**Background**

Dive schools and hire stations tow swimmers with small single scooters, which are too weak for a grown swimmer with a camera against a current. A purchasing group for these stations wants a hand-held underwater scooter with three thrusters side by side on one carrier. The swimmer holds two grips and is towed. Stations fly their sets between seasons and turn them round on the beach between customers. The group expects to take 1,000 sets a year.

**Goals**

- Thrust of 70 N from each thruster, held still in the water.
- Tow an average swimmer at 1.9 m/s.
- Rated electrical input of 705 W in all, for at least 20 minutes.
- Let go in the sea, the set rises.
- It stops within 1 s of the swimmer letting go of the control.
- The control suits left- and right-handed users.
- Thrusters come off, and batteries are changed, by hand and without tools.

**Constraints**

- IP68, for use down to 20 m in salt water, with sun and fresh-water rinsing between dives.
- Batteries go as cabin baggage: none over 100 Wh.
- The stations' chargers serve packs of 14.8 V nominal.
- The set fits a locker 760 mm wide, 450 mm deep and 210 mm high, without a camera.
- Mass with batteries: 9 kg at most.
- A test finger of 12 mm must not reach a propeller from either end.
- It carries an action camera of 0.3 kg whose mount has two 3 mm prongs and an M5 cross screw.
- The maker is a sports-equipment firm with its own machining, sheet-metal, welding and assembly shops. It has regular suppliers for plastics, rubber, castings, forgings, extrusions, tube work, composites, springs, coatings, electronics and standard parts.

---

**Three batteries, because one can't fly**

I start with energy. 705 W for 20 minutes is 235 Wh. A single battery of that size breaks the 100 Wh limit, so the energy has to be split at least three ways. One pack in each thruster does that and needs no power cable across the carrier. Twelve cells of 3.7 V and 2.2 Ah, four in series and three in parallel, give 14.8 V and 97.7 Wh. Each pod takes 235 W, or 15.9 A, which is 5.3 A a cell against a rating of 10 A.

So each pod is a complete thruster with battery, driver and motor, and the carrier is only structure. A station can swap a faulty pod on the beach.

**Flood the hull, keep the dry rooms small**

At 20 m the water presses with 0.2 N/mm². A sealed hull would have a deck about 114 mm wide inside. As a clamped flat plate of 3.5 mm it would see 0.5 × 0.2 × (114/3.5)² = 106 MPa, about twice what PC-ABS bears. I therefore let hull and cover flood, and seal only battery, motor, driver chamber and hand control. The battery case spans 76 mm inside with walls of 4 mm: 0.5 × 0.2 × (76/4)² = 36 MPa, under a third of the 120 or so at which PBT-GF30 breaks.

Flooding costs buoyancy. Without foam the set would be 2.6 to 2.9 kg heavy in the sea, so closed-cell floats, about 3.2 L in all, fill bow, deck, seat and belly. I estimate the displacement at 8.1 L, which lifts 8.3 kg in the sea against an estimated mass of 8.0 to 8.3 kg. The margin is thin. The floats are moulded from a weighed charge, so their density is what I adjust after the first tank test.

**From 16 A to 70 N**

The propeller is 113 mm across on a 57 mm hub, in a throat of 116 mm. Its swept ring is 7,480 mm². For 70 N at standstill an open propeller needs at least 70^1.5 / √(2 × 1,025 × 0.00748) = 150 W at the shaft. A pitch of 100 mm at 2,300 rpm advances 3.8 m/s, twice the towing speed, so thrust remains under way.

A 4:1 gearbox would let a motor of 0.2 N·m do the work, but it would put a stage at 9,200 rpm and its lubricant behind the seals. A direct outrunner of 190 rpm/V gives 0.05 N·m an ampere, so 0.8 N·m at 16 A. I estimate that the propeller takes 0.76 N·m under way. The motor's can is 52 mm across, and its tail runs inside the propeller's hub. The driver cuts each pulse at 24 A, or 1.2 N·m. A 3 mm cross pin carries that from an 8 mm shaft: 150 N on each shear face, 21 MPa.

Two lip seals rated at 3 bar, with grease between them, face 2 bar; they want a track of about 45 HRC, so the soft 316 still needs a hard coating there. The front bearing, a 686, takes the thrust. At standstill and full depth that is 70 N, plus 16 N of water pressure on the shaft and 25 N from the preload washer, 111 N in all. So small a bearing should take only about a quarter of its static rating of some 440 N axially, or 110 N. Nothing is left for shocks, so a stronger bearing must go in before release.

The aluminium motor base closes the driver's chamber and carries its heat to the water. It is blind but for three potted pins, so a leak in the motor stays in the motor.

**Fingers out, water in**

The intake is a cage of 24 slanted bars with gaps of 10.5 mm at most. Gaps of 11.5 mm would stop a 12 mm finger only while the bars stand still. Pushed in with 10 N, its tapered tip presses each bar aside with some 20 N. A bar is at most 50 mm long, with about 30 mm⁴ against bending sideways, and soaked PA6-GF30 keeps a modulus of some 4,000 N/mm². Even if its ends only rested, it would give 20 × 50³ / (48 × 4,000 × 30) = 0.43 mm. Two bars so open a gap by 0.9 mm, which turns 11.5 mm into 12.4, but 10.5 mm into 11.4. The narrower gaps cost about a tenth of the intake's opening. The outlet grille's rings leave 8 to 10 mm. The bars also carry the duct, so they are deep blades in PA6-GF30. A hard knock on the duct uses up part of the 1.5 mm tip gap; how much, I have yet to work out.

**Hanging three pods from two hands**

The pods sit 276 mm apart, and the centre one stands 48 mm ahead. The grips are about 230 mm apart and splay outward, which leaves some 40 mm between the sleeve and the centre hull for a gloved hand.

For the carrier I compare a welded tube frame with a flat plate. The frame needs brackets for every pod and grip, and each weld can pull them out of line. A 5 mm plate of 6061-T6 gets its outline and windows in one laser cut; the brake bends up two ears by 8° for the grips, and the screw holes are drilled. Lifted from the water, an outer pod of 2.5 kg hangs 156 mm outboard of the weakest section, where about 20 mm of metal is left: 3.8 N·m, 46 MPa, against a yield of some 270 MPa.

A die-cast bar stays on the plate under six M3 screws, and each pod hangs from it on two M6 thumb screws. The thrust acts 55.5 mm below the joint and tips the pod, which pulls on the rear screw; with the two 91 mm apart, it sees 70 × 55.5 / 91 = 43 N. The pod's seat stands in a well of the deck, and a tongue lets the pod fit one way round only. The camera fork on each bar has two slots, 3.2 mm wide at the floor, and a captive M5 nut.

Each grip carries an M8 bolt and is turned tight by hand into an insert above the plate. The control and the plain cap use the same two key holes, so they change sides.

**A trigger without a wire**

A cable from the control would need a wet connector at every removable pod. Ordinary radio dies out in salt water within centimetres, but a 125 kHz magnetic field passes. The control sends a code while the trigger is held, and each pod runs only while it hears it. A Hall switch reads the trigger's magnet through the closed floor, so no lever passes a seal. Inside a pod six thin leads to aerial and lamp leave the driver's chamber through a potted cup, and a slotted rib holds them beyond it.

**Making 3,000 pods a year**

That number pays for moulds. Hull, cover, seat and duct are PC-ABS; core and battery case are PBT-GF30; cage, grille and propeller are PA6-GF30. They need draft, even walls and hollow bosses. Motor base, can, hub and cap are turned from 6061, the shaft from 316 with ground seats. Cells, bearings, seals, stators, magnets and screws are bought.

The motor is built and closed first, then pushed into the core with a vent open; the same port serves the leak test. The core is screwed to the hull, and cage, cone, propeller and duct follow from the rear. To change a battery, the user pushes a knob 6 mm against a spring of 5 to 11 N, lifts off the belly cover and draws the pack 15 mm forward off its pins.

**Against the brief**

- 70 N a thruster: missed, as far as sums can tell. The current limit of 17.5 A gives 0.88 N·m. Less some 0.04 for seals and bearings, that leaves the propeller about 160 W at an estimated 1,850 rpm, little above the ideal 150 W. Real propellers lose more than that, and the duct's help is unproven, so before release the driver must allow more mean current; a pull test has to show how much, and how much hotter the motor runs. The model doesn't yet have this higher limit.
- 1.9 m/s: to be tested; I expect about 2.1.
- 705 W at 14.8 V: to be tested for heat; cells, contacts and motor are rated above the 15.9 A a pod.
- 20 minutes: to be tested. Nominally it is 97.7 Wh / 235 W = 25 minutes, but cold water and age take some of that.
- 100 Wh: met, 97.7; to fly, the packs must also pass the UN 38.3 test.
- Chargers: the voltage fits, 4 × 3.7 = 14.8 V; the plug, with pins and a magnet that switches the pack on, isn't in the model yet.
- Rises in the sea: to be tested; at 8.3 kg no lift is left, and the foam must then be lighter. In fresh water it loses 0.2 kg of lift and may sink slowly.
- Stop within 1 s: to be tested.
- Either hand: met, with the same key holes in both ears.
- No tools: to be tested with gloves. The front thumb screw sits in a notch of the plate, and its ring, unfolded, stands only 2 mm above the plate; if gloves can't turn it, it needs a taller head.
- IP68 at 20 m: to be tested.
- Salt and sun: not shown; the 6061 pieces need anodising and the PC-ABS a UV-stable grade, and the model names neither.
- Locker: met, 687 × 403 × about 183 mm in 760 × 450 × 210.
- 9 kg: to be weighed; I estimate 8.0 to 8.3.
- 12 mm finger: to be tested with soaked bars; the widest gap is 10.5 mm, and some 11.4 mm under a push of 10 N.
- Camera: met; 3.2 mm slots take the 3 mm prongs, and the nut is M5.

One question stays open. The motors sit aft and the carrier on top, so a released set floats bow up and doesn't right itself. Held level, it asks an estimated 2 N·m of the hands. Moving foam from the bow to above the ducts would ease both, but would add height and drag. The group has yet to say which it wants.

design.py (build123d, millimetres) builds the pieces and their assembly, and ends with product, the parts list, where each made piece names the folder of its shop programs. Its other words: bodies: what moves as one, the first standing still; joins: how the copies of a body hold; joints: a tree, each at 0 in the pose drawn; after: joints that move first; holds_by: the pair that keeps a setting, or hand, or load; lifted: off the floor for this move; stops: copies that meet at the end of a range; springs: their two ends; cables: drawn only; order: each copy with the way it comes from, and how far; show: about six seconds of the product at work; comes_out: pulls right out; yearly: how many are made in a year; spec: the ratings, loads, sizes and flows of such a product; drives: what moves each axis; tools: tool points with their payload; balances: it walks, flies, swims or balances. Part 1 of 4:

FILE: design.py
"""Triple-pod underwater scooter: three ducted thrusters, each with its own battery, under a truss carrier with two grips."""

import functools
import math

from build123d import *


# ---- Layout. A pod's pieces share one origin: the middle of its outlet, with y forward along the propeller shaft.
POD_PITCH, POD_LEAD, POD_LENGTH, DUCT_R = 276, 48, 355, 67.5
STATIONS = [(-POD_PITCH, 0), (0, POD_LEAD), (POD_PITCH, 0)]
SIDES = (1, -1)
X, Y, Z = Vector(1, 0, 0), Vector(0, 1, 0), Vector(0, 0, 1)
DRAFT = 0.6
PILOT, CLEAR, BOSS = 2.3, 3.2, 6.4  # for 2.9 tapping screws
SMALL_PILOT, SMALL_CLEAR = 1.7, 2.5  # for 2.2 tapping screws

# ---- Hull and battery cover
WALL, HULL_REAR, SEAM_Z = 3.5, 106.5, 10
HULL_PLAN = [(95, 64.5), (150, 66.5), (190, 66.5), (230, 64.5), (270, 59.5), (295, 53.5), (315, 46), (332, 36), (343, 26.5), (351, 14.5)]  # y, half width
HULL_SIDE = [(SEAM_Z, 0, 0), (28, 2.5, 0.7), (47, 9, 3.5)]  # z, lean of the sides, lean of the bow
DECK = [(90, 43.7), (180, 45), (260, 43.6), (310, 40.8), (340, 37.3), (362, 33.5)]  # y, crown
KEEL = -68  # all of the battery cover lies above this
COVER_SIDE = [(SEAM_Z, 0, 0), (-18, 7, 6), (KEEL, 34, 20)]
BELLY = [(105, -41, 7.5), (150, -58, 16), (200, -65.5, 22), (255, -66, 24), (310, -61, 24), (362, -39, 24)]  # y, keel, its rise at 75 from the middle: deep, to hold the float
BELLY_THINNING = 0.8  # below its rim the cover's wall is so much thinner than the hull's, for the float backs it
CAMBER, CREASE = 7.5, 4.5  # the deck's fall at 75 from the middle; radius of its edge
LIP_HEIGHT, LIP_INSET = 2.5, 1.6
LIP_KEY_Y, LIP_KEY_LENGTH, LIP_KEY_PLAY = 134, 8, 0.1  # two keys of the hull stand in notches of the lip, and place the cover lengthwise beside the dock
WINDOW_AT, WINDOW_SIZE, WINDOW_Z, LAMP_Y, LAMP_Z = (-45, 185), (15, 7), 39.5, 189, 34.5
CORNER_SCREWS = [(s * 51.5, 36) for s in SIDES]
SHELF_SCREWS, SHELF_Z = [(s * 50, 120) for s in SIDES], 24
DIMPLE_AT, DIMPLE_D = (52, 133), 6
RAIL_X, RAILS_Y, CHEEKS_Y, RIB = 15, ((149, 195), (240, 260)), (199, 229), 2.2  # ribs on which the battery slides to its contacts
LEAD_CLIPS, LEAD_Z = [(-53, 205), (-52.5, 238), (-49.5, 283)], 14  # slotted ribs for the aerial's leads
LEAD_ANCHOR = (-31, 142, 21)  # a slotted rib in which all six leads are glued, so that no pull or flexing reaches their potting
DRAINS = [(s * x, y) for s in SIDES for x, y in ((8, 130), (17, 196), (8, 280))]  # what the floats leave of the hull floods

# ---- Floats of rigid closed-cell foam, and the sponge pads that press the battery on its rails and throw the cover out
# The floats fill bow, deck, seat and belly, and trim the set just light in the sea. They are skinned polyurethane of 120 kg/m3, bedded in polyurethane glue.
FLOAT_GAP, BOW_FLOAT_Y, BELLY_FLOAT_Y = 0.1, 303.5, 108
FLOAT_PLAY, FLOAT_DRAFT = 1, 2  # the play is left round ribs and bosses, and round what moves
DECK_FLOAT_Y, DECK_FLOAT_Z = (108, 245), SEAM_Z + LIP_HEIGHT + 0.5  # its underside clears the cover's lip
BAY_DRAFT, BAY_FLARE = 3, 0.3  # the deck float's bays lean more, and are wider at the mouth, for the halves of its mould shut on their sides
CORE_TROUGH = [(38.2, 100), (38.2, 120), (36.2, 123), (36.2, 140)]  # radius, y: the room round the core's chamber
FLOAT_TONGUE = (37, 33.5)  # half width and top: the belly float rises into the room that the pack needs only while the cover is off
COVER_PADS, COVER_PAD, COVER_THROW = (190, 255), (26, 26, 8), 2.2  # together they push with some 9 N

# ---- Cover latch
LATCH_TRAVEL, LATCH_Z, LATCH_T, LATCH_X, LATCH_RAIL = 6, 30, 3, 45, 18
LATCH_LEGS, LEG_LENGTH, BOLT_Z, BOLT_LENGTH, BOLT_PLAY = (158.5, 262), 8, (14, 19), 5.5, 0.2
BOLT_RAMP, LATCH_BEAM = (3, 0.7), 4  # length and rise of the ramp that draws a hook in; depth of the rib between the front legs
GUIDES, GUIDE_PLAY = [(s * 30, y) for s in SIDES for y in (166, 261)], (0.1, 0.2)  # the frame hangs on a washer beside each bolt; its play below and above
KNOB_Y, KNOB_Z, KNOB_SIZE, KNOB_TIP, KNOB_SCREW_X = 171.5, 24.5, (9, 4.4), 67.3, 49
KNOB_RECESS, KNOB_RECESS_Y, KNOB_RECESS_X, KNOB_RECESS_LEAN = (23, 8.5), 175, 63.5, 9
SPRING_X, SPRING_Y = 48, 179  # nearly in line with the knob, so that the frame doesn't cock
LATCH_SPRING = dict(wire=0.6, outer=6, active_coils=8, free_length=24, fitted_length=18)

# ---- Seat, mount bar and camera fork
SEAT_Y, SEAT_SIZE, SEAT_Z, SEAT_WALL, WELL_FLOOR = 217, (152, 38), (38, 55.5), 3, 35
SEAT_SCREWS = [(s * x, y) for s in SIDES for x, y in ((9.5, 192), (7.5, 280))]
THUMB_Y, SEAT_INSERT = (162, 253), (8, 9.5)  # hole and length of a heat-set insert M6
BAR_Y, BAR_SIZE, BAR_TOP, BAR_WEB, BAR_SLOT_Y = 217.5, (146, 33), 61, 3, 151
PLATE_Z, PLATE_T = 63, 5
PLATE_SCREWS = [(s * 9.5, y) for s in SIDES for y in (193, 223, 242)]
STATION_WINDOW_Y, STATION_WINDOW = 208, (35, 18)
FORK_Y, FORK_BASE, FORK_FLOOR, FORK_AXIS = 276, (27, 18, 8.5), 6.3, 14.5
FORK_R, FORK_FINGER, FORK_SLOT, FORK_NUT_X = 7.5, 3, 3.2, (6.2, 10.9)  # action camera mount: 3 mm fingers, and a captive M5 nut in the thick one
FORK_SCREWS = [(s * 9.7, FORK_Y) for s in SIDES]

# ---- Carrier plate, right half, as cut flat: x, y, corner radius
PLATE_EDGE = [(0, 297, 0), (139.5, 316.5, 22), (238, 250, 10), (320.5, 249, 6), (302.5, 187.5, 9), (241, 188, 14), (122, 259, 16), (81.5, 248.5, 6), (72.5, 226, 5)]
PLATE_HEEL, PLATE_CROTCH = (70.5, 193), 221.5
TRUSS = [[(29.5, 290), (65, 254), (29.5, 246.5)], [(42.5, 292.5), (67.5, 296), (67.5, 266.5)], [(76.5, 299), (108.5, 265), (76.5, 257.5)],
         [(90, 300), (122, 304.5), (122, 265)], [(132, 308.5), (172.5, 285), (132, 261)], [(144, 258), (184, 282.5), (184, 233)],
         [(193.5, 274), (233, 249), (193.5, 224.5)], [(205, 220.5), (245, 245.5), (245, 197)],
         [(29.5, 237), (66, 245), (55.5, 221.5), (47, 222.5), (38, 216.5), (29.5, 220.5)]]
TRUSS_R, LANYARD_HOLE, PLATE_EDGE_R = 2, (50, 211, 8), 0.5
EAR_AT, EAR_R, EAR_SWEEP, EAR_ANGLE, EAR_BEND_R, EAR_K = (114.8, 189), 20, 21, 8, 20, 0.5
EAR_HOLE, KEY_PEGS, KEY_D, KEY_LENGTH = 8.5, [(s * 7.5, 7.5) for s in SIDES], 5, 3.5  # two pegs key cap and controller to the ear

# ---- Core: bulkhead and electronics chamber
BULKHEAD_Y, CHAMBER_FRONT, CORE_FRONT, DOCK_Y, DOCK_R = 100, 135, 139, 149, 14.6
RIM_LIP = (58, 2, 40)  # width, length and underside of the lip above the cage
CONTACTS = [(s * 6.5, 3) for s in SIDES]  # off centre, so that the pack docks one way only
# Each pin has a tower and a U-cup of its own, with its lips toward the sea. Air and water that the pack drives before it lift the outer lip, and leave by the collar's drain.
TOWER_D, TOWER_FOOT, TOWER_Y, SEAL_BORE, CUP_HEIGHT, DOCK_DRAIN = 7, 8.6, (143, 145.5), 10, 2.1, 4
PACK_NOSE, BORE_LEAD_IN, SOCKET_Y, SOCKET_BOSS = 139.5, 0.9, 146.8, 2.5  # with the pack home the lips stand 3 deep in the full bore
PIN_D, PIN_Y, PACK_DRAW = 4, (120, 154), 15
REED, DOCK_MAGNET, DOCK_MAGNET_SIZE, DOCK_MAGNET_Y = (-29, -11), (-20, -11), (10, 5), 146.5  # 7 mT along the pack's reed contact, which closes by 3: out of its dock the pack is dead
LEAD_CUP, LEAD_CUP_D, LEAD_CUP_Y, LEAD_D, LEAD_PITCH = (-12, 23.2), (8.8, 9.6), (136.5, 144.5), 0.8, 1  # poured from the wet side; the sea presses the plug into its taper and on its floor
LEAD_HOLES = [(LEAD_CUP[0] + SIDES[n % 2] * 1.1, LEAD_CUP[1] + (2.5 - n) * LEAD_PITCH) for n in range(6)]  # in the cup's floor: they keep 1.2 of resin between the leads
VENT, VENT_D, VENT_Y, VENT_SEAL = (10, -22.4), 5, (132, 143), (5.7, 10, 1)  # open while the motor is pushed in, then the port of the vacuum test
CORE_GATE, GATE_DRILL = (0, -4), 6.5  # the sprue lands in the middle of the front wall, and is drilled off
AERIAL_AT, AERIAL_SIZE, AERIAL_LEAD_ANGLE = (0, 330), (18, 8), 117  # in the bow, far from the motor's currents
DOWEL, DOWEL_Y, DOWEL_HOLE, DOWEL_BOSS_Y = (22, 12), (110, 134), 2.98, 123.5  # clocks the motor before its contacts meet
CAGE_SPIGOT, CAGE_SLOT = 5.5, 0.6  # the cage's slots are so much longer than wide, and point at the shaft: they centre it however it shrinks or swells

# ---- Intake cage, tail cone, duct and grille
COLLAR = [(0, 35.5), (12, 35.4), (24, 35), (39.5, 33), (50, 24), (53.5, 12), (54, 0)]  # where the bars of one quarter leave the collar
COLLAR_REAR, COLLAR_WALL, LUG_Y, BARS, BAR_CREST = 93, 2.4, 98, 24, 1
CAGE_RING_Y, CAGE_RING_R = (49, 51.5), (60, 66.6)
BAR_CURVE = [(COLLAR_REAR + (CAGE_RING_Y[1] - COLLAR_REAR) * k / 5, share) for k, share in enumerate((0, 0.15, 0.38, 0.62, 0.85, 1))]  # y, share of the way to the ring
BAR_HALF_WIDTHS = [(1.6, 1.3), (1.85, 1.2), (2, 1.2), (2, 1.3), (2, 1.5), (2, 1.8)]  # at the widest line and inside
BAR_FILLS = [0.85, 0.75, 1.15, 0.9, 0.5, 0.5]  # for the gaps of a quarter, from the top: both flanks stand so much further into it, and none lets a 12 mm finger through, even when it pushes the wet bars apart with 10 N
BAR_BLADES = [(0.7, 0), (1.8, 0.5), (2, 1.2), (1.4, 1.3), (0.6, 0.7), (0, 0)]  # the bars carry the duct, so they are blades: how far they swell outward and inward
CONE_REAR, CONE_R, CONE_WALL = 65, 30.5, 2.5
CONE_SCREWS, CONE_SEAT = [(a * 38, b * 22) for a in SIDES for b in SIDES], 94
MOTOR_SCREWS, MOTOR_SEAT = [(a * 12.5, b * 27.8) for a in SIDES for b in SIDES], 84
LIMITER, LIMITER_HEAD = (2.7, 4), (5.2, 0.6)  # each screw clamps a headed steel sleeve on the motor's base, and no plastic
DUCT_PROFILE, DUCT_WALL = [(62.3, 0), (65.9, 23), (DUCT_R, 46)], 2.2
DUCT_LENGTH, THROAT_R = DUCT_PROFILE[-1][1], 58
FLUTES, FLUTE_PITCH = 23, 4.3
TAB_REAR, TAB_WIDTH = 38, (16, 21)
DUCT_SCREW_R, DUCT_SCREW_ANGLES, DUCT_PEG_ANGLES = 62.8, (22.5, 157.5, 202.5, 337.5), (82.5, 262.5)
GRILLE_DEPTH, GRILLE_SET_BACK, GRILLE_DISC_R, GRILLE_RINGS, SPOKES = 10, 4, 27.5, (38.5, 49), 12

# ---- Propeller
BLADES, PROP_R, PROP_PITCH, PROP_RAKE, BLADE_Y = 5, 56.5, 100, 0.6, 52.5
HUB_R, HUB_Y, HUB_WEB, PROP_BOSS_Y, DRIVE_PIN_Y, DRIVE_PIN_L = 28.5, (13, 63.5), (26, 28.5), (20, 34), 31, 12
PROP_BORE, PROP_CORE, DIAPHRAGM = 8.03, 7.4, 2.5  # the bore is cored up to the diaphragm that feeds the boss all round, then drilled and reamed

# ---- Motor
SHAFT_Y, PROP_SEAT_D, SHAFT_D, TRACK_D, COLLAR_D, SHANK_D, JOURNAL_D = (9.5, 91.5), 8, 10, 9.94, 12, 7.8, 6  # the seals' track is h11, under the bearing's journal
BASE_R, BASE_FACE, BASE_FRONT, BASE_BOSS_Y, TUBE_R, TUBE_REAR = 33.95, 104, 117, 93, 10, 64.5
CAN_THREAD, CAN_R, CAN_BORE_R, CAN_FLOOR, NOSE_R, NOSE_Y = 48, 26, 23.5, 55.5, 13.5, 36.6  # thread M48 x 1
WAIST_R, WAIST_Y, SHOULDER_Y = 25.1, 65, 49.5  # where the can runs inside the propeller's hub
SPANNER_HOLES = [(s * 19, 0) for s in SIDES]  # for a pin spanner
SPIGOT_R, SPIGOT_Y = 24.5, 99.5  # centres the can on the base
CAN_GROOVE, BASE_GROOVE = (23.35, 100.6, 2.15), (32.55, 112.6, 2.65)  # root radius, y and width, for O-rings 46 x 1.5 and 65 x 2
FRONT_BEARING_Y, TAIL_BEARING_Y, BEARING_W, WAVE_WASHER = 86, 50.5, 5, (15.3, 18.6, 1)
SEAL_Y, SEAL_D, SEAL_W = 38.5, 20, 5  # two seals 10 x 20 x 5, with grease between them
STATOR_R, STACK_Y, ROTOR_R, ROTOR_BORE_R, ROTOR_REAR, ROTOR_HUB_Y = 19.5, (64.5, 89.5), 22.9, 21, 58, (56.8, 63.5)
HUB_PRESS, CAP_PRESS, BEARING_PRESS, BEARING_PLAY = 0.045, 0.06, 0.006, 0.01  # the bearings' inner rings are pressed on (k5), their outer rings slide (H7)
THRUST_SEAT_R, TAIL_SEAT_R = (13 + BEARING_PLAY) / 2, (19 + BEARING_PLAY) / 2  # for bearings 686 and 6800
PHASE_HOLES, PHASE_PIN_Y, PHASE_TAIL_D = [(x, -13.4) for x in (-12, 0, 12)], (95.5, 125.5), 3.2
PHASE_BUSH_D, PHASE_BORE, PHASE_BUSH_Y = 6, 5.9, (103, 109)  # a nylon bush, pressed to a step, centres each pin, seats its shoulder and is the floor of its potting
CHANNEL_R, CHANNEL_FLOOR = (11, 21), 101  # the pins' tails stand free in this channel for the iron, and the stator's leads are wound into it
BOARD_T, WIRE_HOLE, TWIN, DRIVER_R, DRIVER_Y = 1.6, 2.15, 1.8, 30.5, 119  # TWIN: half the pitch of a pair of solder holes
DRIVER_SCREWS, SOCKET_HOLE, SIGNAL_PLUG = [(-25, -8), (25, -8), (0, 26)], 5.6, (-20, 12.8)
THERMAL_PADS, PAD_SIZE = (-6, -21), (32, 7, 2.5)  # z: under the upper and the lower switches
PLUG_PITCH, SOCKET_SIZE, PLUG_LENGTH = 1.25, (4.25, 4.05), 7.2  # JST GH: the socket's height and depth, and the length when mated

# ---- Battery pack
PACK_Y, PACK_SIZE, PACK_R, PACK_WALL, PACK_DRAFT = (152, 287), (84, 52), 11, 4, 0.52
BELT_Y, PACK_SCREWS = 165, [(a * 40.3, b * 23.3) for a in SIDES for b in SIDES]  # the case is widest at its belt
PACK_GLAND, PACK_SPIGOT, PACK_CORD = (1.55, 2.7), 6, 2  # depth and width of the room for an O-ring 70 x 2
FINGER_LEDGE, RELIEF_VALVE, VALVE_BOSS = (46, 3, 9), (26, -11), 3.5
WEDGE_X, WEDGE_LENGTH, WEDGE_RAMP, PACK_PLAY = 18, (6, 26), (1.6, 3.5), 0.2  # two wedges of the cover, so long at crest and keel, catch the ledge and lock the pack in its dock
CELL_D, CELL_L, CELL_PITCH, CELL_COLUMNS = 18.4, 65, 19.5, 6
HOLDER_SIZE, HOLDER_T, HOLDER_X, POST_FORK = (118.4, 41), 4, 25, 2.5
CUSHION, CUSHION_GAP = (62, 36, 0.8), 0.5  # foam tape on the case's floor holds the cells against the lid's posts
CELLS_Y = PACK_Y[1] - PACK_WALL - CUSHION_GAP - HOLDER_SIZE[0] / 2
CELL_SPOTS = [((i - (CELL_COLUMNS - 1) / 2) * CELL_PITCH, s * CELL_PITCH / 2) for s in SIDES for i in range(CELL_COLUMNS)]
STRIP_T, STRIP_W, INSULATOR_T, THERMISTOR_X = 0.3, 10, 0.25, -9
BMS_SIZE, BMS_Y, BMS_SCREWS, LEAD_X = (74.5, 30), 162, [(21, 0), (-14.5, -9)], 34.5  # the leads run straight, outside the cells' ends
BMS_PADS = dict(cell_plus=(LEAD_X, CELL_PITCH / 2), cell_minus=(LEAD_X, -CELL_PITCH / 2), plus=CONTACTS[0], minus=CONTACTS[1],
                tap1=(-LEAD_X, -6), tap2=(LEAD_X, 0), tap3=(-LEAD_X, 6), thermistor=(THERMISTOR_X, 12))  # x, z
PACK_VOLTS, MOTOR_AMPS, PEAK_AMPS = 14.8, 16, 24

# ---- Grips and controller. Their origin is the middle of the ear's top face.
GRIP_D, GRIP_LENGTH, CAP_HEIGHT, GRIP_COLLAR, SLEEVE_D, GRIP_TUBE_D, GRIP_WEB = 35.9, 123, 8, 12, 33, 27.5, 3.7
CAP_RINGS, GRIP_VENT = (2.2, 4.4, 6.6, 8.8), (3.5, -13)
GRIP_BOLT, GRIP_INSERT, INSERT_HEAD = 14, (9.6, 6.4), (12.7, 1.2)  # the head of the M8 insert bears on the plate, so that no plastic is pulled
FRICTION_GROOVE = (13.6, 16.3, 1.55)  # radii and depth, for an O-ring 27 x 2 that drags on the plate and keeps the grip from unscrewing
HEAD_W, HEAD_Y, HEAD_R, HEAD_HEIGHT, HEAD_YAW = 58, (-32, 57), (16, 26), 38, 5
TUB_TOP, HEAD_WALL, HEAD_DRAFT = 29, 3.5, 1
HEAD_GLAND, HEAD_CORD, LID_SPIGOT_Z = (1.5, 2.6), 2, 24.2  # depth and width of the lid's groove for an O-ring 74 x 2, which presses down on the tub's rim
POST_GLAND, POST_CORD = (1.15, 6.7), 1.5  # depth and diameter, for an O-ring 3.5 x 1.5 round each screw
HEAD_SCREWS, HEAD_SEAT, POST_TOP = [(s * x, y) for s in SIDES for x, y in ((21.4, -15), (19.4, 39.3))], 20.2, 23.7
LID_RIBS = (-4, 12, 29)  # against the water's pressure
BUTTON_X, BUTTON_Z, BUTTON_TRAVEL, BUTTON_BOSS = 8.5, 13, 1, (12.4, 2)
BUTTON_GRIP = HEAD_WALL + BUTTON_BOSS[1]
BUTTON_STEM, BUTTON_STEM_END = 3, -7  # the cap floods and only this stem is sealed, so that the sea can't press the button in
CHARGE_PINS, LIGHT_PIPES = [(s * 2, 21) for s in SIDES], [(s * 5, -17) for s in SIDES]
PLUG_MAGNETS, PLUG_MAGNET, MAGNET_SKIN = [(s * 10.3, CHARGE_PINS[0][1]) for s in SIDES], (5, 3), 1  # of opposite poles: they hold the charging plug in its recess with 6 N, one way round
CONTROL_Z, CONTROL_SIZE, CONTROL_Y, CONTROL_SCREWS = 21, (27, 74), 13, [(0, -9), (-9, 46), (9, 46)]
SOCKET_X, CONTROL_PLUGS = 8.7, dict(harness=(1, 12, 9), cell=(-1, 23, 2), charge=(-1, 6, 3))  # side, y and poles
ROD_Y, ROD_D, ROD_L, SENSOR_Y, SENSOR_Z = 17, 6, 30, 34, 1.5  # the aerial's ferrite rod, and the Hall switch
SENSOR_WELL, SENSOR_WELL_TOP, SENSOR_LEADS = (6.6, 5.8), 7.5, [(k * 1.27, SENSOR_Y - 1) for k in (1, 0, -1)]  # the switch and its solder joints are potted
TRIGGER_MAGNET, MAGNET_POTTING = (4, 3), 1  # 12 mT at rest and 46 pulled, for a switch that lets go over 15 and closes under 36
PIVOT, TRIGGER_W, CHEEK_Y, CHEEK_DEPTH = (0, 47, -4.5), 14, (27, 46), 27
HOOD_Y, HOOD_DEPTH = (53.3, 55.3), 9  # covers the trigger's root
TAIL_Y, TAIL_Z, TRIGGER_SPRING_Y, PIVOT_HOLE, PIN_GRIP = 31, -4, 39.5, 2.1, 20.5
TRIGGER_SPRING = dict(wire=0.5, outer=4.5, active_coils=7, free_length=18, fitted_length=13)
TRIGGER_SWING = 14.4


# ---------------------------------------------------------------- Shapes that recur
def slope(degrees):
    return math.tan(math.radians(degrees))


def across(y):
    """The plane square to the shaft at y; its sketch axes are x and z, and its normal points aft."""
    return Plane.XZ.offset(-y)


def facing(at, way, x_dir=None):
    return Location(Plane(at, x_dir=x_dir, z_dir=way))


def round_about(r, angle):
    """x and z at an angle from the top of the duct."""
    return r * math.sin(math.radians(angle)), r * math.cos(math.radians(angle))


def peg(at, way, d, length, draft=DRAFT):
    """A boss or core pin that is d across at its root and narrows along its way."""
    plane = Plane(at, z_dir=way)
    return Solid.make_cone(d / 2, d / 2 - length * slope(draft), length, plane) if draft else Solid.make_cylinder(d / 2, length, plane)


def pad(xs, ys, zs, way, draft=DRAFT):
    """A rib or block that narrows along its way."""
    spans, k = [sorted(v) for v in (xs, ys, zs)], [abs(v) for v in way].index(1)
    ends = spans[k][::int(tuple(way)[k])]
    (i, j), wires = [n for n in range(3) if n != k], []
    for level, inset in zip(ends, (0, abs(ends[1] - ends[0]) * slope(draft))):
        corners = [{k: level, i: spans[i][a] + inset * (1 - 2 * a), j: spans[j][b] + inset * (1 - 2 * b)} for a, b in ((0, 0), (1, 0), (1, 1), (0, 1))]
        wires.append(Wire.make_polygon([(c[0], c[1], c[2]) for c in corners]))
    return Solid.make_loft(wires, ruled=True)


def stadium(x, y, size, z0, z1, draft=1.0, grow=0.0):
    """A round-ended block along y that narrows from z0 to z1."""
    with BuildPart() as block:
        for z, g in ((z0, grow), (z1, grow - abs(z1 - z0) * slope(draft))):
            with BuildSketch(Plane.XY.offset(z)), Locations((x, y)):
                SlotOverall(size[0] + 2 * g, size[1] + 2 * g, rotation=90)
        loft(ruled=True)
    return block.part


def spun(*profile, axis=Axis.Y):
    """A round body from its half section: radius, then place along the axis."""
    with BuildPart() as body:
        with BuildSketch(Plane.XY if axis == Axis.Y else Plane.XZ):
            Polygon(*profile, align=None)
        revolve(axis=axis)
    return body.part


def rounded(corners):
    """A face from corners x, y, radius."""
    edges, ends = [], []
    for k, (x, y, r) in enumerate(corners):
        p = Vector(x, y)
        a, b = ((Vector(*corners[(k + step) % len(corners)][:2]) - p).normalized() for step in (-1, 1))
        half = math.radians(a.get_angle(b)) / 2
        ends.append((p + a * r / math.tan(half), p + b * r / math.tan(half)))
        if r:
            edges.append(Edge.make_three_point_arc(ends[-1][0], p + (a + b).normalized() * (r / math.sin(half) - r), ends[-1][1]))
    face = Face(Wire(edges + [Edge.make_line(ends[k - 1][1], ends[k][0]) for k in range(len(ends))]))
    return face if face.normal_at().Z > 0 else -face


def drafted(outline, z0, z1, draft=1.0):
    """A block with an outline of corners x, y, radius at z0, which narrows toward z1."""
    with BuildPart() as block:
        extrude(Pos(0, 0, z0) * rounded(outline), amount=z1 - z0, taper=draft)
    return block.part


# ---------------------------------------------------------------- Hull
def hull_plan(z, side, bow):
    """The hull's outline at height z, drawn in at the sides and at the bow."""
    line = Edge.make_spline([Vector(*p) for p in [*((w, y) for y, w in HULL_PLAN), (0, POD_LENGTH), *((-w, y) for y, w in HULL_PLAN[::-1])]])
    points = []
    for k in range(33):
        t = line.tangent_at(k / 32)
        points.append(line.position_at(k / 32) + Vector(-t.Y, t.X, 0) * (side + (bow - side) * t.X ** 2) + Z * z)
    return Wire([Edge.make_spline(points, parameters=list(range(33))), Edge.make_line(points[-1], points[0])])


@functools.cache
def hull_body(up, wall=0.0):
    """The solid of the hull (up = 1) or of the cover (up = -1); with a wall, the room inside it."""
    levels, crown = (HULL_SIDE, [(y, z, CAMBER) for y, z in DECK]) if up > 0 else (COVER_SIDE, BELLY)
    skin = wall - BELLY_THINNING if wall and up < 0 else wall
    if wall:
        levels = [(SEAM_Z - up * WALL, wall - 0.2, wall - 0.1), *[(z, side + skin, bow + skin) for z, side, bow in levels[1:]]]
    sides = Solid.make_loft([hull_plan(*level) for level in levels])
    arches = []
    for y, z, camber in crown:
        top, edge = z - up * skin, z - up * (skin + camber)
        arches.append(Wire([Edge.make_three_point_arc((-75, y, edge), (0, y, top), (75, y, edge)),
                            *Wire.make_polygon([(75, y, edge), (75, y, SEAM_Z - 10 * up), (-75, y, SEAM_Z - 10 * up), (-75, y, edge)], close=False).edges()]))
    with BuildPart() as body:
        add(sides)
        add(Solid.make_loft(arches), mode=Mode.INTERSECT)
        fillet([e for e in body.edges() if e.length > 150 and up * (e.position_at(0.5).Z - SEAM_Z) > 10], CREASE - skin)
        split(bisect_by=across(HULL_REAR - bool(wall)), keep=Keep.BOTTOM)
    return body.part


def hull_lip(inset, height):
    return Solid.make_loft([hull_plan(SEAM_Z, inset, inset), hull_plan(SEAM_Z + height, inset + 0.1, inset + 0.1)], ruled=True)


def lip_keys(play=0.0):
    """Where the hull's wall runs down to the seam, through the cover's lip."""
    half = LIP_KEY_LENGTH / 2 + play
    return [pad((s * 55, s * 72), (LIP_KEY_Y - half, LIP_KEY_Y + half), (SEAM_Z, SEAM_Z + LIP_HEIGHT + 1), Z, -10) for s in SIDES]


def hull_wells():
    """What is sunk into the deck: the seat's well, the window's well and their holes."""
    return [stadium(0, SEAT_Y, SEAT_SIZE, SEAT_Z[0], 50, -1, 0.15), stadium(*WINDOW_AT, WINDOW_SIZE, WINDOW_Z, 50, -1, 0.05),
            peg((WINDOW_AT[0], LAMP_Y, LAMP_Z - 0.5), Z, 3.05, 6, 0), *[peg((x, y, WELL_FLOOR - 0.5), Z, CLEAR, WALL + 1, 0) for x, y in SEAT_SCREWS]]


def knob_slot():
    """The recess in the hull's side, and the slot in which the latch knob travels."""
    y, lean = KNOB_Y - KNOB_SIZE[0] / 2 - 0.3, math.radians(KNOB_RECESS_LEAN)
    with BuildPart() as slot:
        with BuildSketch(Plane.YZ.offset(56)), Locations((y, KNOB_Z)):
            RectangleRounded(KNOB_SIZE[0] + LATCH_TRAVEL + 0.6, KNOB_SIZE[1] + 0.4, 1, align=(Align.MIN, Align.CENTER))
        extrude(amount=12, taper=-1)
        with BuildSketch(Plane((KNOB_RECESS_X, KNOB_RECESS_Y, KNOB_Z), x_dir=Y, z_dir=(math.cos(lean), 0, math.sin(lean)))):
            RectangleRounded(*KNOB_RECESS, 2.5)
        extrude(amount=4.2, taper=-15)
    return slot.part


def deck_dimple():
    crown = DECK[0][1] + 1 - CAMBER * (DIMPLE_AT[0] / 75) ** 2
    return Pos(*DIMPLE_AT, crown + DIMPLE_D * 1.5 - 0.6) * Solid.make_sphere(DIMPLE_D * 1.5).rotate(Axis.X, 90)


def corner_pilots():
    return [peg((x, HULL_REAR, z), Y, PILOT + 0.1, 8) for x, z in CORNER_SCREWS]


def pack_half(y):
    """Half the width and height of the battery case at y."""
    return [v / 2 - abs(y - BELT_Y) * slope(PACK_DRAFT) for v in PACK_SIZE]


def make_hull():
    roof, spring_seat = 46, SPRING_Y + LATCH_SPRING["fitted_length"]
    washer, shoulder = LATCH_Z - GUIDE_PLAY[0], LATCH_Z + LATCH_T + GUIDE_PLAY[1]
    with BuildPart() as fittings:
        add(stadium(0, SEAT_Y, SEAT_SIZE, roof, WELL_FLOOR, grow=3.2))
        add(stadium(*WINDOW_AT, WINDOW_SIZE, roof, WINDOW_Z - 2.2, grow=2.2))
        add(peg((WINDOW_AT[0], LAMP_Y, roof), -Z, 6.6, roof - LAMP_Z))
        for x, y in GUIDES:
            add(peg((x, y, roof), -Z, 8.2, roof - shoulder))
            add(peg((x, y, shoulder), -Z, 6, shoulder - washer, 0))
        for x, y in SHELF_SCREWS:
            add(peg((x, y, roof), -Z, BOSS + 0.5, roof - SHELF_Z))
            add(pad((x - 1.1, x + 1.1), (y - 9, y + 16), (SHELF_Z + 0.5, roof), -Z))  # braces the boss against a knock on the duct
        for x, z in CORNER_SCREWS:
            add(pad((x - 3.2, x + 3.2), (HULL_REAR - 1, HULL_REAR + 9.5), (z - 3.2, roof), -Z))
        for s in SIDES:
            for ys in RAILS_Y:
                add(pad((s * RAIL_X - RIB / 2, s * RAIL_X + RIB / 2), ys, (pack_half(max(ys[0], BELT_Y))[1] + 0.05, WELL_FLOOR + 6), -Z))
            w = pack_half(CHEEKS_Y[0])[0]
            add(pad((s * w, s * (w + RIB + 0.3)), CHEEKS_Y, (SEAM_Z + 0.5, roof), -Z, 0.52))
            add(pad((SPRING_X + s * 3.3, SPRING_X + s * 5.1), (spring_seat - 5, spring_seat + 1), (LATCH_Z - 2, roof), -Z))
        add(pad((SPRING_X - 6, SPRING_X + 6), (spring_seat - 0.15, spring_seat + RIB), (LATCH_Z - 2.5, roof), -Z))
        for x, y in LEAD_CLIPS:
            add(pad((x - 12, x + 3), (y - RIB / 2, y + RIB / 2), (SEAM_Z + LIP_HEIGHT + 0.5, roof), -Z, 0.52))
            add(pad((x - 0.7, x + 0.7), (y - 2, y + 2), (SEAM_Z, LEAD_Z + 4), Z), mode=Mode.SUBTRACT)
        x, y, z = LEAD_ANCHOR
        add(pad((x - 1.3, x + 1.3), (y - 3.2, y + 3.2), (z - 3.5, roof), -Z))
        add(pad((x - 2, x + 2), (y - 0.7, y + 0.7), (z - 4, z + 3.3), Z), mode=Mode.SUBTRACT)
        add(hull_body(1, WALL / 2), mode=Mode.INTERSECT)
    with BuildPart() as hull:
        add(hull_body(1))
        add(hull_body(1, WALL), mode=Mode.SUBTRACT)
        add(hull_lip(LIP_INSET - 0.15, LIP_HEIGHT + 0.2) - lip_keys(), mode=Mode.SUBTRACT)
        add(fittings.part)
        split(bisect_by=across(HULL_REAR), keep=Keep.BOTTOM)
        add([*hull_wells(), knob_slot(), deck_dimple(), *corner_pilots()], mode=Mode.SUBTRACT)
        add([peg((x, y, washer), Z, PILOT + 0.1, 9.5) for x, y in GUIDES], mode=Mode.SUBTRACT)
        add([peg((x, y, SHELF_Z), Z, PILOT + 0.1, 13) for x, y in SHELF_SCREWS], mode=Mode.SUBTRACT)
    return hull.part


def hook_notches():
    """The room under the beak of each of the cover's hooks."""
    return [pad((s * (LATCH_X - 1), s * (LATCH_X + 5)), (y - BOLT_LENGTH - 0.5, y + 2), (BOLT_Z[0] - 1, BOLT_Z[1] + BOLT_PLAY), -s * X, 0) for s in SIDES for y in LATCH_LEGS]


def drain_holes():
    return [stadium(x, y, (12, 3.5), KEEL, -38) for x, y in DRAINS]


def make_battery_cover():
    bilge, stop, crest, (lead, rise) = -46, BELT_Y + PACK_PLAY, -PACK_SIZE[1] / 2 - 1, WEDGE_RAMP
    with BuildPart() as fittings:
        for s in SIDES:  # the cover shuts only on a pack that is home
            with BuildSketch(Plane.YZ.offset(s * WEDGE_X)):
                Polygon((stop - 0.34, KEEL), (stop + WEDGE_LENGTH[1], KEEL), (stop + WEDGE_LENGTH[0], crest), (stop + lead, crest), (stop + 0.04, crest - rise), align=None)
            wedge = extrude(amount=2, both=True, mode=Mode.PRIVATE)
            add(wedge & pad((s * WEDGE_X - 1.55, s * WEDGE_X + 1.55), (stop - 5, stop + 35), (KEEL, 0), Z, 0.52))
        add(hull_body(-1, WALL / 2), mode=Mode.INTERSECT)
    with BuildPart() as hooks:
        top = BOLT_Z[1] + 6.5
        for s in SIDES:
            for y in LATCH_LEGS:
                with BuildSketch(Plane.YZ.offset(s * (LATCH_X + 1.5))):
                    Polygon((y - 16, bilge), (y + 0.2, bilge), (y - 0.6, BOLT_Z[1] + BOLT_PLAY + 1.2), (y - 6, top), (y - 14, top), align=None)
                post = extrude(amount=2, both=True, mode=Mode.PRIVATE)
                add(post & pad((s * (LATCH_X - 0.3), s * (LATCH_X + 3.3)), (y - 30, y + 10), (bilge, top + 1), Z, 0.52))
                add(pad((s * (LATCH_X + 1.5), s * 68), (y - 12, y - 10), (bilge, SEAM_Z - 3), Z, 0.52))
        add(hook_notches(), mode=Mode.SUBTRACT)
        add(hull_body(-1, WALL / 2) + pad((-51, 51), (LATCH_LEGS[0] - 20, LATCH_LEGS[1] + 2), (0, 30), Z, 0), mode=Mode.INTERSECT)
    with BuildPart() as cover:
        add(hull_body(-1))
        add(hull_lip(LIP_INSET, LIP_HEIGHT) - lip_keys(LIP_KEY_PLAY))
        split(bisect_by=across(HULL_REAR + 0.2), keep=Keep.BOTTOM)
        add(hull_body(-1, WALL), mode=Mode.SUBTRACT)
        add([fittings.part, hooks.part])
        add(drain_holes(), mode=Mode.SUBTRACT)
    return cover.part


def make_status_window():
    with BuildPart() as window:
        with BuildSketch():
            SlotOverall(*WINDOW_SIZE, rotation=90)
        extrude(amount=2.6, taper=1)
    return window.part


def pad_floor(y):
    return -pack_half(y)[1] - COVER_PAD[2] + COVER_THROW


def core_trough(up):
    """The room round the core's chamber, in the deck float (up = 1) or the belly float (up = -1)."""
    with BuildPart() as trough:
        for r, y in CORE_TROUGH:
            with BuildSketch(across(y)):
                add(rounded([(r + 0.4, -up * (SEAM_Z + 1), 0), (-r - 0.4, -up * (SEAM_Z + 1), 0), (0.6 - r, up * r, r - 1), (r - 0.6, up * r, r - 1)]))
        loft(ruled=True)
    return trough.part


def belly_bays():
    """The room that the belly float leaves for core, pack, hooks, wedges, pads and drains."""
    top, (rear, front), ears, ledge = SEAM_Z + 1, LATCH_LEGS, LATCH_X - 0.6, -PACK_SIZE[1] / 2 - FINGER_LEDGE[2] - 1.5
    with BuildPart() as bays:
        add(core_trough(-1))
        (x, z), boss = CONE_SCREWS[1], BOSS / 2 + FLOAT_PLAY + 0.5
        add(pad((-x - boss, x + boss), (BULKHEAD_Y, BULKHEAD_Y + WALL + 9.5), (z - boss, top), -Z))
        add(pad((-12, 12), (BULKHEAD_Y, DRAINS[0][1] + 7), (KEEL, -20), -Z))
        add(pad((-ears - 0.4, ears + 0.4), (DOCK_Y - 4, BELT_Y + 2), (-PACK_SIZE[1] / 2 - 1.2, top), -Z))
        add(pad((-RELIEF_VALVE[0] - 8.5, RELIEF_VALVE[0] + 8.5), (CORE_FRONT - 0.5, DOCK_Y), (-PACK_SIZE[1] / 2 - 1.2, top), -Z))
        add(pad((-18, 18), (CORE_FRONT - 1, BELT_Y), (VENT[1] - 7, -20), -Z))
        add(pad((-24.6, 24.6), (BELT_Y - FINGER_LEDGE[1] - 1.5, BELT_Y + 2.5), (ledge, -20), -Z))
        for y in (BELT_Y, PACK_Y[1] + 1.3):
            w, h = (v + 0.7 for v in pack_half(y))
            with BuildSketch(across(y)):
                add(rounded([(w + 0.3, top, 0), (-w - 0.3, top, 0), (-w, -h, PACK_R), (w, -h, PACK_R)]))
        loft(ruled=True)
        for s in SIDES:
            add(pad((s * (ears - 0.7), s * 75), (rear - 17, rear + 1.2), (KEEL, top), -Z))
            add(pad((s * 38, s * 75), (front - 17, front + 1.2), (KEEL, top), -Z))
            add(pad((s * (WEDGE_X - 4.5), s * (WEDGE_X + 2.8)), (BELT_Y - 1.5, DRAINS[1][1] + 7.5), (KEEL, -20), -Z))
        add([stadium(x, y, (15, 6.5), -20, KEEL, DRAFT) for x, y in DRAINS[2::3]])
        w, length = (v / 2 + 1.2 for v in COVER_PAD[:2])
        add([pad((-w, w), (y - length, y + length), (pad_floor(y), -20), -Z) for y in COVER_PADS])
    return bays.part


def make_belly_float():
    top, (w, tip), rear, front = SEAM_Z - FLOAT_GAP, FLOAT_TONGUE, PACK_Y[1] + 2, BOW_FLOAT_Y - FLOAT_PLAY
    with BuildPart() as body:
        add(hull_body(-1, WALL + FLOAT_GAP))
        split(bisect_by=Plane.XY.offset(top), keep=Keep.BOTTOM)
        split(bisect_by=across(BELLY_FLOAT_Y), keep=Keep.BOTTOM)
        add(belly_bays(), mode=Mode.SUBTRACT)
        add(drafted([(w, rear, 3), (w, front, 3), (-w, front, 3), (-w, rear, 3)], top, tip, FLOAT_DRAFT))
    return body.part


def aerial_bay():
    """The aerial's pocket in the bow float, and the slot of its leads."""
    x, y = AERIAL_AT
    slot = pad((-1.6, 1.6), (0, 70), (SEAM_Z - 1, LEAD_Z + 3), Z).rotate(Axis.Z, AERIAL_LEAD_ANGLE).translate((x, y, 0))
    return peg((x, y, SEAM_Z - 1), Z, AERIAL_SIZE[0] - 0.4, AERIAL_SIZE[1] + 1.5) + slot + pad((-60, -32), (BOW_FLOAT_Y - 5, BOW_FLOAT_Y + 9), (SEAM_Z - 1, LEAD_Z + 3), Z)


def make_bow_float():
    with BuildPart() as body:
        add(hull_body(1, WALL + FLOAT_GAP))
        split(bisect_by=Plane.XY.offset(SEAM_Z + FLOAT_GAP))
        split(bisect_by=Plane((0, BOW_FLOAT_Y, SEAM_Z), z_dir=(0, 1, -slope(1))))
        add(aerial_bay(), mode=Mode.SUBTRACT)
    return body.part


def deck_bays():
    """The room that the deck float leaves from below, for core, pack, latch, hooks and leads."""
    rear, dock, end, side, frame = LATCH_LEGS[0], CORE_FRONT - 0.5, DECK_FLOAT_Y[1] + 5, LATCH_X + 0.5, GUIDES[0][0] - LATCH_RAIL / 2 - 2
    over_latch = LATCH_Z + LATCH_T + FLOAT_PLAY

    def bay(xs, ys, top):
        return pad(*[(min(span) - BAY_FLARE, max(span) + BAY_FLARE) for span in (xs, ys)], (SEAM_Z - 1, top), Z, BAY_DRAFT)

    with BuildPart() as bays:
        add(core_trough(1))
        add(bay((-70, 70), (BULKHEAD_Y, SHELF_SCREWS[0][1] + 10.5), SHELF_Z + 2))  # the core's shelves, and a driver at their screws
        add(bay((-side, side), (dock, end), PACK_SIZE[1] / 2 + 1.5))
        add(bay((LEAD_CUP[0] - 8.5, LEAD_CUP[0] + 8.5), (dock - 1, RAILS_Y[0][0] + 1), LEAD_CUP[1] + 8))
        add(bay((LEAD_CLIPS[0][0] - 2.5, 0), (dock, end), LEAD_Z + 7))
        for s in SIDES:
            add(bay((s * frame, s * side), (GUIDES[0][1] - LATCH_TRAVEL - 9, end), over_latch))
            add(bay((s * (LATCH_X - 3), s * (LATCH_X + 5.5)), (rear - 17, rear + LEG_LENGTH + LATCH_TRAVEL + 2), over_latch))
        add(bay((LATCH_X - 3, KNOB_SCREW_X + 7), (rear - 2, SPRING_Y + LATCH_TRAVEL + 2), over_latch))
        add(bay((LATCH_X, 70), (KNOB_Y - 6.5, KNOB_Y + LATCH_TRAVEL + 6.5), KNOB_Z + 3.5))
    return bays.part

def deck_slots():
    """The room that the deck float leaves from above, for the hull's wells, bosses and ribs, the lamp and the latch spring."""
    roof, grow, end, well, cheek = 46, FLOAT_PLAY + 0.2, DECK_FLOAT_Y[1] + 5, SEAT_SIZE[1] / 2 + 3.2, pack_half(CHEEKS_Y[0])[0]

    def slot(xs, ys):
        return pad((min(xs) - grow, max(xs) + grow), (ys[0] - grow, ys[1] + grow), (SEAM_Z - 1, roof), -Z, 1)

    (x, y, _), (first, second, _), seat = LEAD_ANCHOR, LEAD_CLIPS, SPRING_Y + LATCH_SPRING["fitted_length"] + RIB
    slots = [stadium(0, SEAT_Y, SEAT_SIZE, roof, WELL_FLOOR - 0.3, grow=3.2 + FLOAT_PLAY), slot((-well, well), (SEAT_SCREWS[0][1] - 3, end)),
             slot((-12, 12), (BULKHEAD_Y, CORE_TROUGH[2][1] - 1)), slot((x - 1.3, x + 1.3), (y - 3.2, y + 3.2)),
             slot((-70, first[0] + 3), (first[1] - RIB / 2, first[1] + RIB / 2)), slot((-70, -cheek), (second[1] - RIB / 2, end)),
             slot((WINDOW_AT[0] - 6.5, WINDOW_AT[0] + 5.7), (LAMP_Y - 16, CHEEKS_Y[0] - 3)), slot((SPRING_X - 6, SPRING_X + 6), (SPRING_Y, seat))]
    for s, (x, y) in zip(SIDES, SHELF_SCREWS):
        slots += [slot((x - s * 3.5, s * 70), (BULKHEAD_Y, y + 3.5)), slot((x - 1.1, x + 1.1), (y, y + 16)), slot((s * cheek, s * (cheek + RIB + 0.3)), (CHEEKS_Y[0] - 4, CHEEKS_Y[1])),
                  slot((s * (RAIL_X - RIB / 2), s * well), (RAILS_Y[0][0], end))]
    return slots + [slot((math.copysign(well, x), x + math.copysign(4.1, x)), (y - 4.1, y + 4.1)) for x, y in GUIDES[::2]]


def make_deck_float():
    with BuildPart() as body:
        add(hull_body(1, WALL + FLOAT_GAP))
        add(pad((-80, 80), DECK_FLOAT_Y, (DECK_FLOAT_Z, 46), Z, 1), mode=Mode.INTERSECT)
        add([deck_bays(), *deck_slots()], mode=Mode.SUBTRACT)
    return body.part


def make_latch_frame():
    top, (rear, front), (rail, first), edge = LATCH_Z + LATCH_T, LATCH_LEGS, GUIDES[0], LATCH_X + 1
    knob_top, knob_half = KNOB_Z + KNOB_SIZE[1] / 2, KNOB_SIZE[0] / 2
    with BuildPart() as latch:
        with BuildSketch(Plane.XY.offset(LATCH_Z)) as plan:
            for s in SIDES:
                with Locations((s * rail, first - LATCH_TRAVEL - 7)):
                    Rectangle(LATCH_RAIL, front + LEG_LENGTH - first + LATCH_TRAVEL + 7, align=(Align.CENTER, Align.MIN))
                with Locations((s * (rail + edge) / 2, rear + LEG_LENGTH / 2)):
                    Rectangle(edge - rail, LEG_LENGTH)
            with Locations((0, front + LEG_LENGTH / 2)):
                Rectangle(2 * edge, LEG_LENGTH)
            with Locations((0, RAILS_Y[0][1] + 2)):
                Rectangle(2 * rail, 14, align=(Align.CENTER, Align.MIN))
            with Locations((rail, rear)):  # carries the knob and the spring
                Rectangle(KNOB_SCREW_X + 5 - rail, SPRING_Y - rear, align=Align.MIN)
            fillet([v for v in plan.vertices() if abs(v.X) < LATCH_X], 1.8)
            with Locations((SPRING_X, SPRING_Y + 3)):
                Rectangle(3.4, 8)  # the spring's peg
            for x, y in GUIDES:  # the slots on the knob's side guide, and the others only carry
                with Locations((x, y - LATCH_TRAVEL / 2)):
                    RectangleRounded(6.4 if x > 0 else 6.9, 6 + LATCH_TRAVEL, 2.8, mode=Mode.SUBTRACT)
        extrude(amount=LATCH_T)
        for s in SIDES:
            for y in LATCH_LEGS:
                tip = y - BOLT_LENGTH
                with BuildSketch(Plane.YZ.offset(s * (LATCH_X + 1.5))):
                    Polygon((y, top), (y + LEG_LENGTH, top), (y + LEG_LENGTH - 0.5, BOLT_Z[0]), (y - 1.5, BOLT_Z[0]), (tip, BOLT_Z[1] - 1.6), (tip, BOLT_Z[1] - BOLT_RAMP[1]),
                            (tip + BOLT_RAMP[0], BOLT_Z[1]), (y - 0.25, BOLT_Z[1]), align=None)
                leg = extrude(amount=2, both=True, mode=Mode.PRIVATE)
                add(leg & pad((s * (LATCH_X - 0.2), s * (LATCH_X + 3.2)), (y - 10, y + 20), (0, top), -Z, 0.52))
        add(pad((-edge, edge), (front + LEG_LENGTH - RIB - 0.6, front + LEG_LENGTH - 0.6), (LATCH_Z - LATCH_BEAM, LATCH_Z), -Z))
        add(peg((KNOB_SCREW_X, KNOB_Y, LATCH_Z), -Z, 5.4, LATCH_Z - knob_top))
        for s in SIDES:  # two ribs keep the knob square
            add(pad((LATCH_X + 0.2, KNOB_SCREW_X + 5), (KNOB_Y + s * knob_half, KNOB_Y + s * (SPRING_Y - KNOB_Y)), (KNOB_Z - 1, LATCH_Z), -Z))
        add(peg((KNOB_SCREW_X, KNOB_Y, knob_top), Z, SMALL_PILOT + 0.1, top - knob_top, -0.52), mode=Mode.SUBTRACT)
    return latch.part


def make_latch_knob():
    half, height, heel = KNOB_SIZE[0] / 2, KNOB_SIZE[1] / 2, LATCH_X + 0.2
    outline = [(heel, -half, 1), (KNOB_TIP, -half, 0.8), (KNOB_TIP, -half + 3, 2), (KNOB_TIP - 1.4, half, 1.5), (heel, half, 1)]  # a ridge for the thumb at its aft edge
    with BuildPart() as knob:
        add([drafted(outline, 0, s * height) for s in SIDES])
        fillet(knob.edges().group_by(Axis.Z)[0] + knob.edges().group_by(Axis.Z)[-1], 0.6)
        add(peg((KNOB_SCREW_X, 0, -height), Z, SMALL_CLEAR, 2 * height, 0), mode=Mode.SUBTRACT)
    return knob.part


# ---------------------------------------------------------------- Seat, mount bar, fork and carrier
def make_seat():
    foot, top = SEAT_Z
    with BuildPart() as seat:
        add(stadium(0, SEAT_Y, SEAT_SIZE, foot, top))
        fillet(seat.edges().group_by(Axis.Z)[-1], 3)
        add(stadium(0, SEAT_Y, SEAT_SIZE, foot, top - SEAT_WALL, grow=-SEAT_WALL), mode=Mode.SUBTRACT)
        for x, y in SEAT_SCREWS:
            add(peg((x, y, top - 1), -Z, BOSS + 0.3, top - 1 - foot))
            add(peg((x, y, foot), Z, PILOT + 0.1, 13), mode=Mode.SUBTRACT)
        for y in THUMB_Y:
            add(peg((0, y, top - 1), -Z, 14.4, 13))
            add(pad((-17.5, 17.5), (y - 0.9, y + 0.9), (top - 11, top - 2), -Z))
            add(peg((0, y, top), -Z, SEAT_INSERT[0], 11.5, 0.52), mode=Mode.SUBTRACT)
        add(stadium(0, 0, (9.9, 2), top, BAR_TOP - 0.6).rotate(Axis.Z, 90).translate(Y * BAR_SLOT_Y))  # stands in the bar's slot, so that the pod fits one way round
    return seat.part


def make_seat_float():
    foot, ceiling, boss, rib = SEAT_Z[0] + FLOAT_GAP, SEAT_Z[1] - SEAT_WALL - FLOAT_GAP, BOSS / 2 + FLOAT_PLAY, 0.9 + FLOAT_PLAY
    with BuildPart() as body:
        add(stadium(0, SEAT_Y, SEAT_SIZE, foot, ceiling, grow=-SEAT_WALL - FLOAT_GAP))
        split(bisect_by=Plane((0, SEAT_SCREWS[1][1] - boss, foot), z_dir=(0, -1, -slope(1))))
        for x, y in SEAT_SCREWS[::2]:
            add(pad((x - math.copysign(boss, x), math.copysign(20, x)), (y - boss, y + boss), (foot, ceiling), -Z, 1), mode=Mode.SUBTRACT)
        for y in THUMB_Y:
            add(peg((0, y, ceiling), -Z, 14.4 + 2 * FLOAT_PLAY, ceiling - foot, FLOAT_DRAFT), mode=Mode.SUBTRACT)
            add(pad((-20, 20), (y - rib, y + rib), (SEAT_Z[1] - 11 - FLOAT_PLAY, ceiling), -Z, FLOAT_DRAFT), mode=Mode.SUBTRACT)
    return body.part


def make_mount_bar(cast=False):
    foot, ceiling = SEAT_Z[1], BAR_TOP - BAR_WEB
    with BuildPart() as bar:
        add(stadium(0, BAR_Y, BAR_SIZE, foot, BAR_TOP, 3))
        fillet(bar.edges().group_by(Axis.Z)[-1], 1.5)
        with BuildSketch(Plane.XY.offset(BAR_TOP)):  # the pad under the plate
            with Locations((0, 217.5)):
                RectangleRounded(28.5, 59, 2)
            with Locations((0, THUMB_Y[1])):
                Circle(8.2, mode=Mode.SUBTRACT)
            with Locations((0, STATION_WINDOW_Y)):
                RectangleRounded(22, STATION_WINDOW[1] - 2, 1.5, mode=Mode.SUBTRACT)
        extrude(amount=PLATE_Z - BAR_TOP, taper=4)
        fillet([e for e in bar.edges().filter_by_position(Axis.Z, BAR_TOP - 0.01, BAR_TOP + 0.01) if not e.is_closed and abs(e.center().X) < 14.5 and abs(e.center().Y - BAR_Y) < 31], 0.5)
        with BuildSketch(Plane.XY.offset(foot)):
            with Locations((0, BAR_Y)):
                SlotOverall(BAR_SIZE[0] - 7, BAR_SIZE[1] - 7, rotation=90)
            with Locations(*[(0, y) for y in THUMB_Y]):
                Rectangle(40, 12, mode=Mode.SUBTRACT)
            with Locations(*[(math.copysign(13, x), y) for x, y in PLATE_SCREWS]):
                SlotOverall(14, 7, mode=Mode.SUBTRACT)
            with Locations(*[(math.copysign(13, x), y + 3) for x, y in PLATE_SCREWS[2::3]]):  # ties the front bosses to the rib
                Rectangle(14, 6, mode=Mode.SUBTRACT)
        extrude(amount=ceiling - foot, taper=6, mode=Mode.SUBTRACT)
        add(pad((-5, 5), (220, 240), (ceiling - 0.5, PLATE_Z - BAR_WEB), Z, 6), mode=Mode.SUBTRACT)
        with BuildSketch(Plane.XY.offset(BAR_TOP)), Locations((0, BAR_SLOT_Y)):
            SlotOverall(11, 2.8)
        extrude(amount=-BAR_WEB - 0.2, taper=5, mode=Mode.SUBTRACT)
        if not cast:
            add([peg((x, y, PLATE_Z), -Z, 3, 10, 0) for x, y in PLATE_SCREWS], mode=Mode.SUBTRACT)
            add([peg((0, y, BAR_TOP), -Z, 6.2, 10, 0) for y in THUMB_Y], mode=Mode.SUBTRACT)
            add([peg((x, y, BAR_TOP), -Z, CLEAR, BAR_WEB, 0) for x, y in FORK_SCREWS], mode=Mode.SUBTRACT)
    return bar.part


def fork_bore():
    """The hole of the camera's screw, and the pocket of its nut."""
    with BuildPart() as bore:
        add(peg((FORK_NUT_X[0], 0, FORK_AXIS), -X, 5.5, 15, 0.52))
        with BuildSketch(Plane.YZ.offset(FORK_NUT_X[0])), Locations((0, FORK_AXIS)):
            RegularPolygon(4.05, 6, major_radius=False)  # keeps the nut from turning; the screw draws it on the floor
        extrude(amount=8)
    return bore.part


def make_camera_fork():
    w, length, h = FORK_BASE
    pitch = FORK_FINGER + FORK_SLOT
    with BuildPart() as fingers:
        with BuildSketch(Plane.YZ):
            with BuildLine():
                Polyline((-FORK_R, FORK_AXIS), (-FORK_R - 0.4, h - 1), (FORK_R + 0.4, h - 1), (FORK_R, FORK_AXIS))
                ThreePointArc((FORK_R, FORK_AXIS), (0, FORK_AXIS + FORK_R), (-FORK_R, FORK_AXIS))
            make_face()
        extrude(amount=w / 2, both=True)
        add(pad((-pitch - FORK_FINGER / 2, FORK_NUT_X[1] + 0.1), (-20, 20), (h - 1, 30), Z, 0.52), mode=Mode.INTERSECT)
    with BuildPart() as fork:
        with BuildSketch():
            RectangleRounded(w, length, 3)
        extrude(amount=h, taper=2)
        add(fingers.part)
        for s in SIDES:
            add(pad((s * (FORK_FINGER / 2 - 0.14), s * (pitch - FORK_FINGER / 2 + 0.14)), (-12, 12), (FORK_FLOOR, FORK_AXIS + FORK_R), -Z, 0.52), mode=Mode.SUBTRACT)
        add([fork_bore(), pad((-11.2, 11.2), (-6.6, 6.6), (0, FORK_FLOOR - 2.2), Z, 2)], mode=Mode.SUBTRACT)
        add([pad((6, 9.8), (s * 3.3, s * 6), (0, h + 1), Z, 2) for s in SIDES], mode=Mode.SUBTRACT)  # cores the thick finger's root
        add([peg((x, 0, FORK_FLOOR - 2), -Z, 5.9, FORK_FLOOR - 2) for x, _ in FORK_SCREWS])
        add([peg((x, 0, 0), Z, PILOT + 0.1, h - 1.3) for x, _ in FORK_SCREWS], mode=Mode.SUBTRACT)
    return fork.part


EAR_WAY = Vector(math.cos(math.radians(EAR_SWEEP)), -math.sin(math.radians(EAR_SWEEP)), 0)
EAR_LINE = Vector(-EAR_WAY.Y, EAR_WAY.X, 0)
EAR_ALLOWANCE = math.radians(EAR_ANGLE) * (EAR_BEND_R + EAR_K * PLATE_T)
EAR_HINGE = Axis(Vector(*PLATE_HEEL, PLATE_T + EAR_BEND_R) + EAR_WAY, -EAR_LINE)


@functools.cache
def plate_flat():
    """The right half of the carrier's blank, without its screw holes."""
    ear = Vector(*EAR_AT)
    tips = [ear + (EAR_WAY + EAR_LINE * s) * EAR_R for s in SIDES]
    corners = [*PLATE_EDGE, *[(p.X, p.Y, EAR_R - 1.5) for p in tips], (*PLATE_HEEL, 0), (0, PLATE_CROTCH, 22)]
    whole = rounded(corners + [(-x, y, r) for x, y, r in corners[-2:0:-1]])
    with BuildSketch() as flat:
        add(whole)
        for window in TRUSS:
            add(rounded([(x, y, TRUSS_R) for x, y in window]), mode=Mode.SUBTRACT)
        with Locations(LANYARD_HOLE[:2]):
            Circle(LANYARD_HOLE[2] / 2, mode=Mode.SUBTRACT)
        for x, y in STATIONS[1:]:
            with Locations((x, y + STATION_WINDOW_Y)):
                RectangleRounded(*STATION_WINDOW, 3, mode=Mode.SUBTRACT)
            with Locations((x, y + THUMB_Y[1])):
                Circle(8.5, mode=Mode.SUBTRACT)
        with Locations(Pos(ear) * Rot(0, 0, HEAD_YAW)):
            Circle(EAR_HOLE / 2, mode=Mode.SUBTRACT)
            with Locations(*KEY_PEGS):
                Circle(KEY_D / 2 + 0.12, mode=Mode.SUBTRACT)
        split(bisect_by=Plane.YZ)
    return flat.sketch.face()


def bent_up(shape):
    return shape.translate(-EAR_WAY * EAR_ALLOWANCE).rotate(EAR_HINGE, EAR_ANGLE)


def make_carrier_plate():
    root = Plane(Vector(*PLATE_HEEL, 0) + EAR_WAY, x_dir=EAR_WAY, z_dir=Z)
    with BuildPart() as flat:
        extrude(plate_flat(), amount=PLATE_T, dir=Z)
        fillet([e for e in flat.edges().filter_by(Plane.XY) if e.center().X > 0.01], PLATE_EDGE_R)
    blank = flat.solid()
    beyond = root * Pos(0, -15, -1) * Solid.make_box(75, 52, PLATE_T + 2)
    ear = (blank & beyond).solid()
    neck = ear.faces().filter_by(lambda f: f.normal_at().dot(EAR_WAY) < -0.999).sort_by(SortBy.AREA)[-1]
    with BuildPart() as plate:
        add(blank)
        add(beyond, mode=Mode.SUBTRACT)
        add(Solid.revolve(neck, EAR_ANGLE, EAR_HINGE))
        add(bent_up((ear & beyond.translate(EAR_WAY * EAR_ALLOWANCE)).solid()))
        mirror(about=Plane.YZ)
        with Locations(*[(sx + x, sy + y, PLATE_T) for sx, sy in STATIONS for x, y in PLATE_SCREWS]):
            CounterSinkHole(1.7, 3.4, PLATE_T, 90)
    return plate.part


# ---------------------------------------------------------------- Core
def bulkhead_outline(y, inset):
    """The hull's section where it meets the bulkhead."""
    top, bottom, half = DECK[0][1] + 0.3 - inset, BELLY[0][1] - 0.8 + inset, HULL_PLAN[0][1] + 0.5 - inset
    with BuildSketch(across(y)) as outline:
        with BuildLine():
            ThreePointArc((6.1 - half, top - 4.6), (0, top), (half - 6.1, top - 4.6))
            ThreePointArc((16.5 - half, bottom + 3.2), (0, bottom), (half - 16.5, bottom + 3.2))
            for s in SIDES:
                ThreePointArc((s * (half - 6.1), top - 4.6), (s * (half - HULL_SIDE[1][1]), HULL_SIDE[1][0]), (s * half, SEAM_Z))
                ThreePointArc((s * half, SEAM_Z), (s * (half - COVER_SIDE[1][1]), COVER_SIDE[1][0]), (s * (half - 16.5), bottom + 3.2))
        make_face()
        fillet([v for v in outline.vertices() if abs(v.Y) > 30], CREASE - min(inset, 2.5))
    return outline.sketch


def shelf_holes():
    return [peg((x, y, SHELF_Z + 0.5), -Z, CLEAR, WALL + 1.5, 0) for x, y in SHELF_SCREWS]
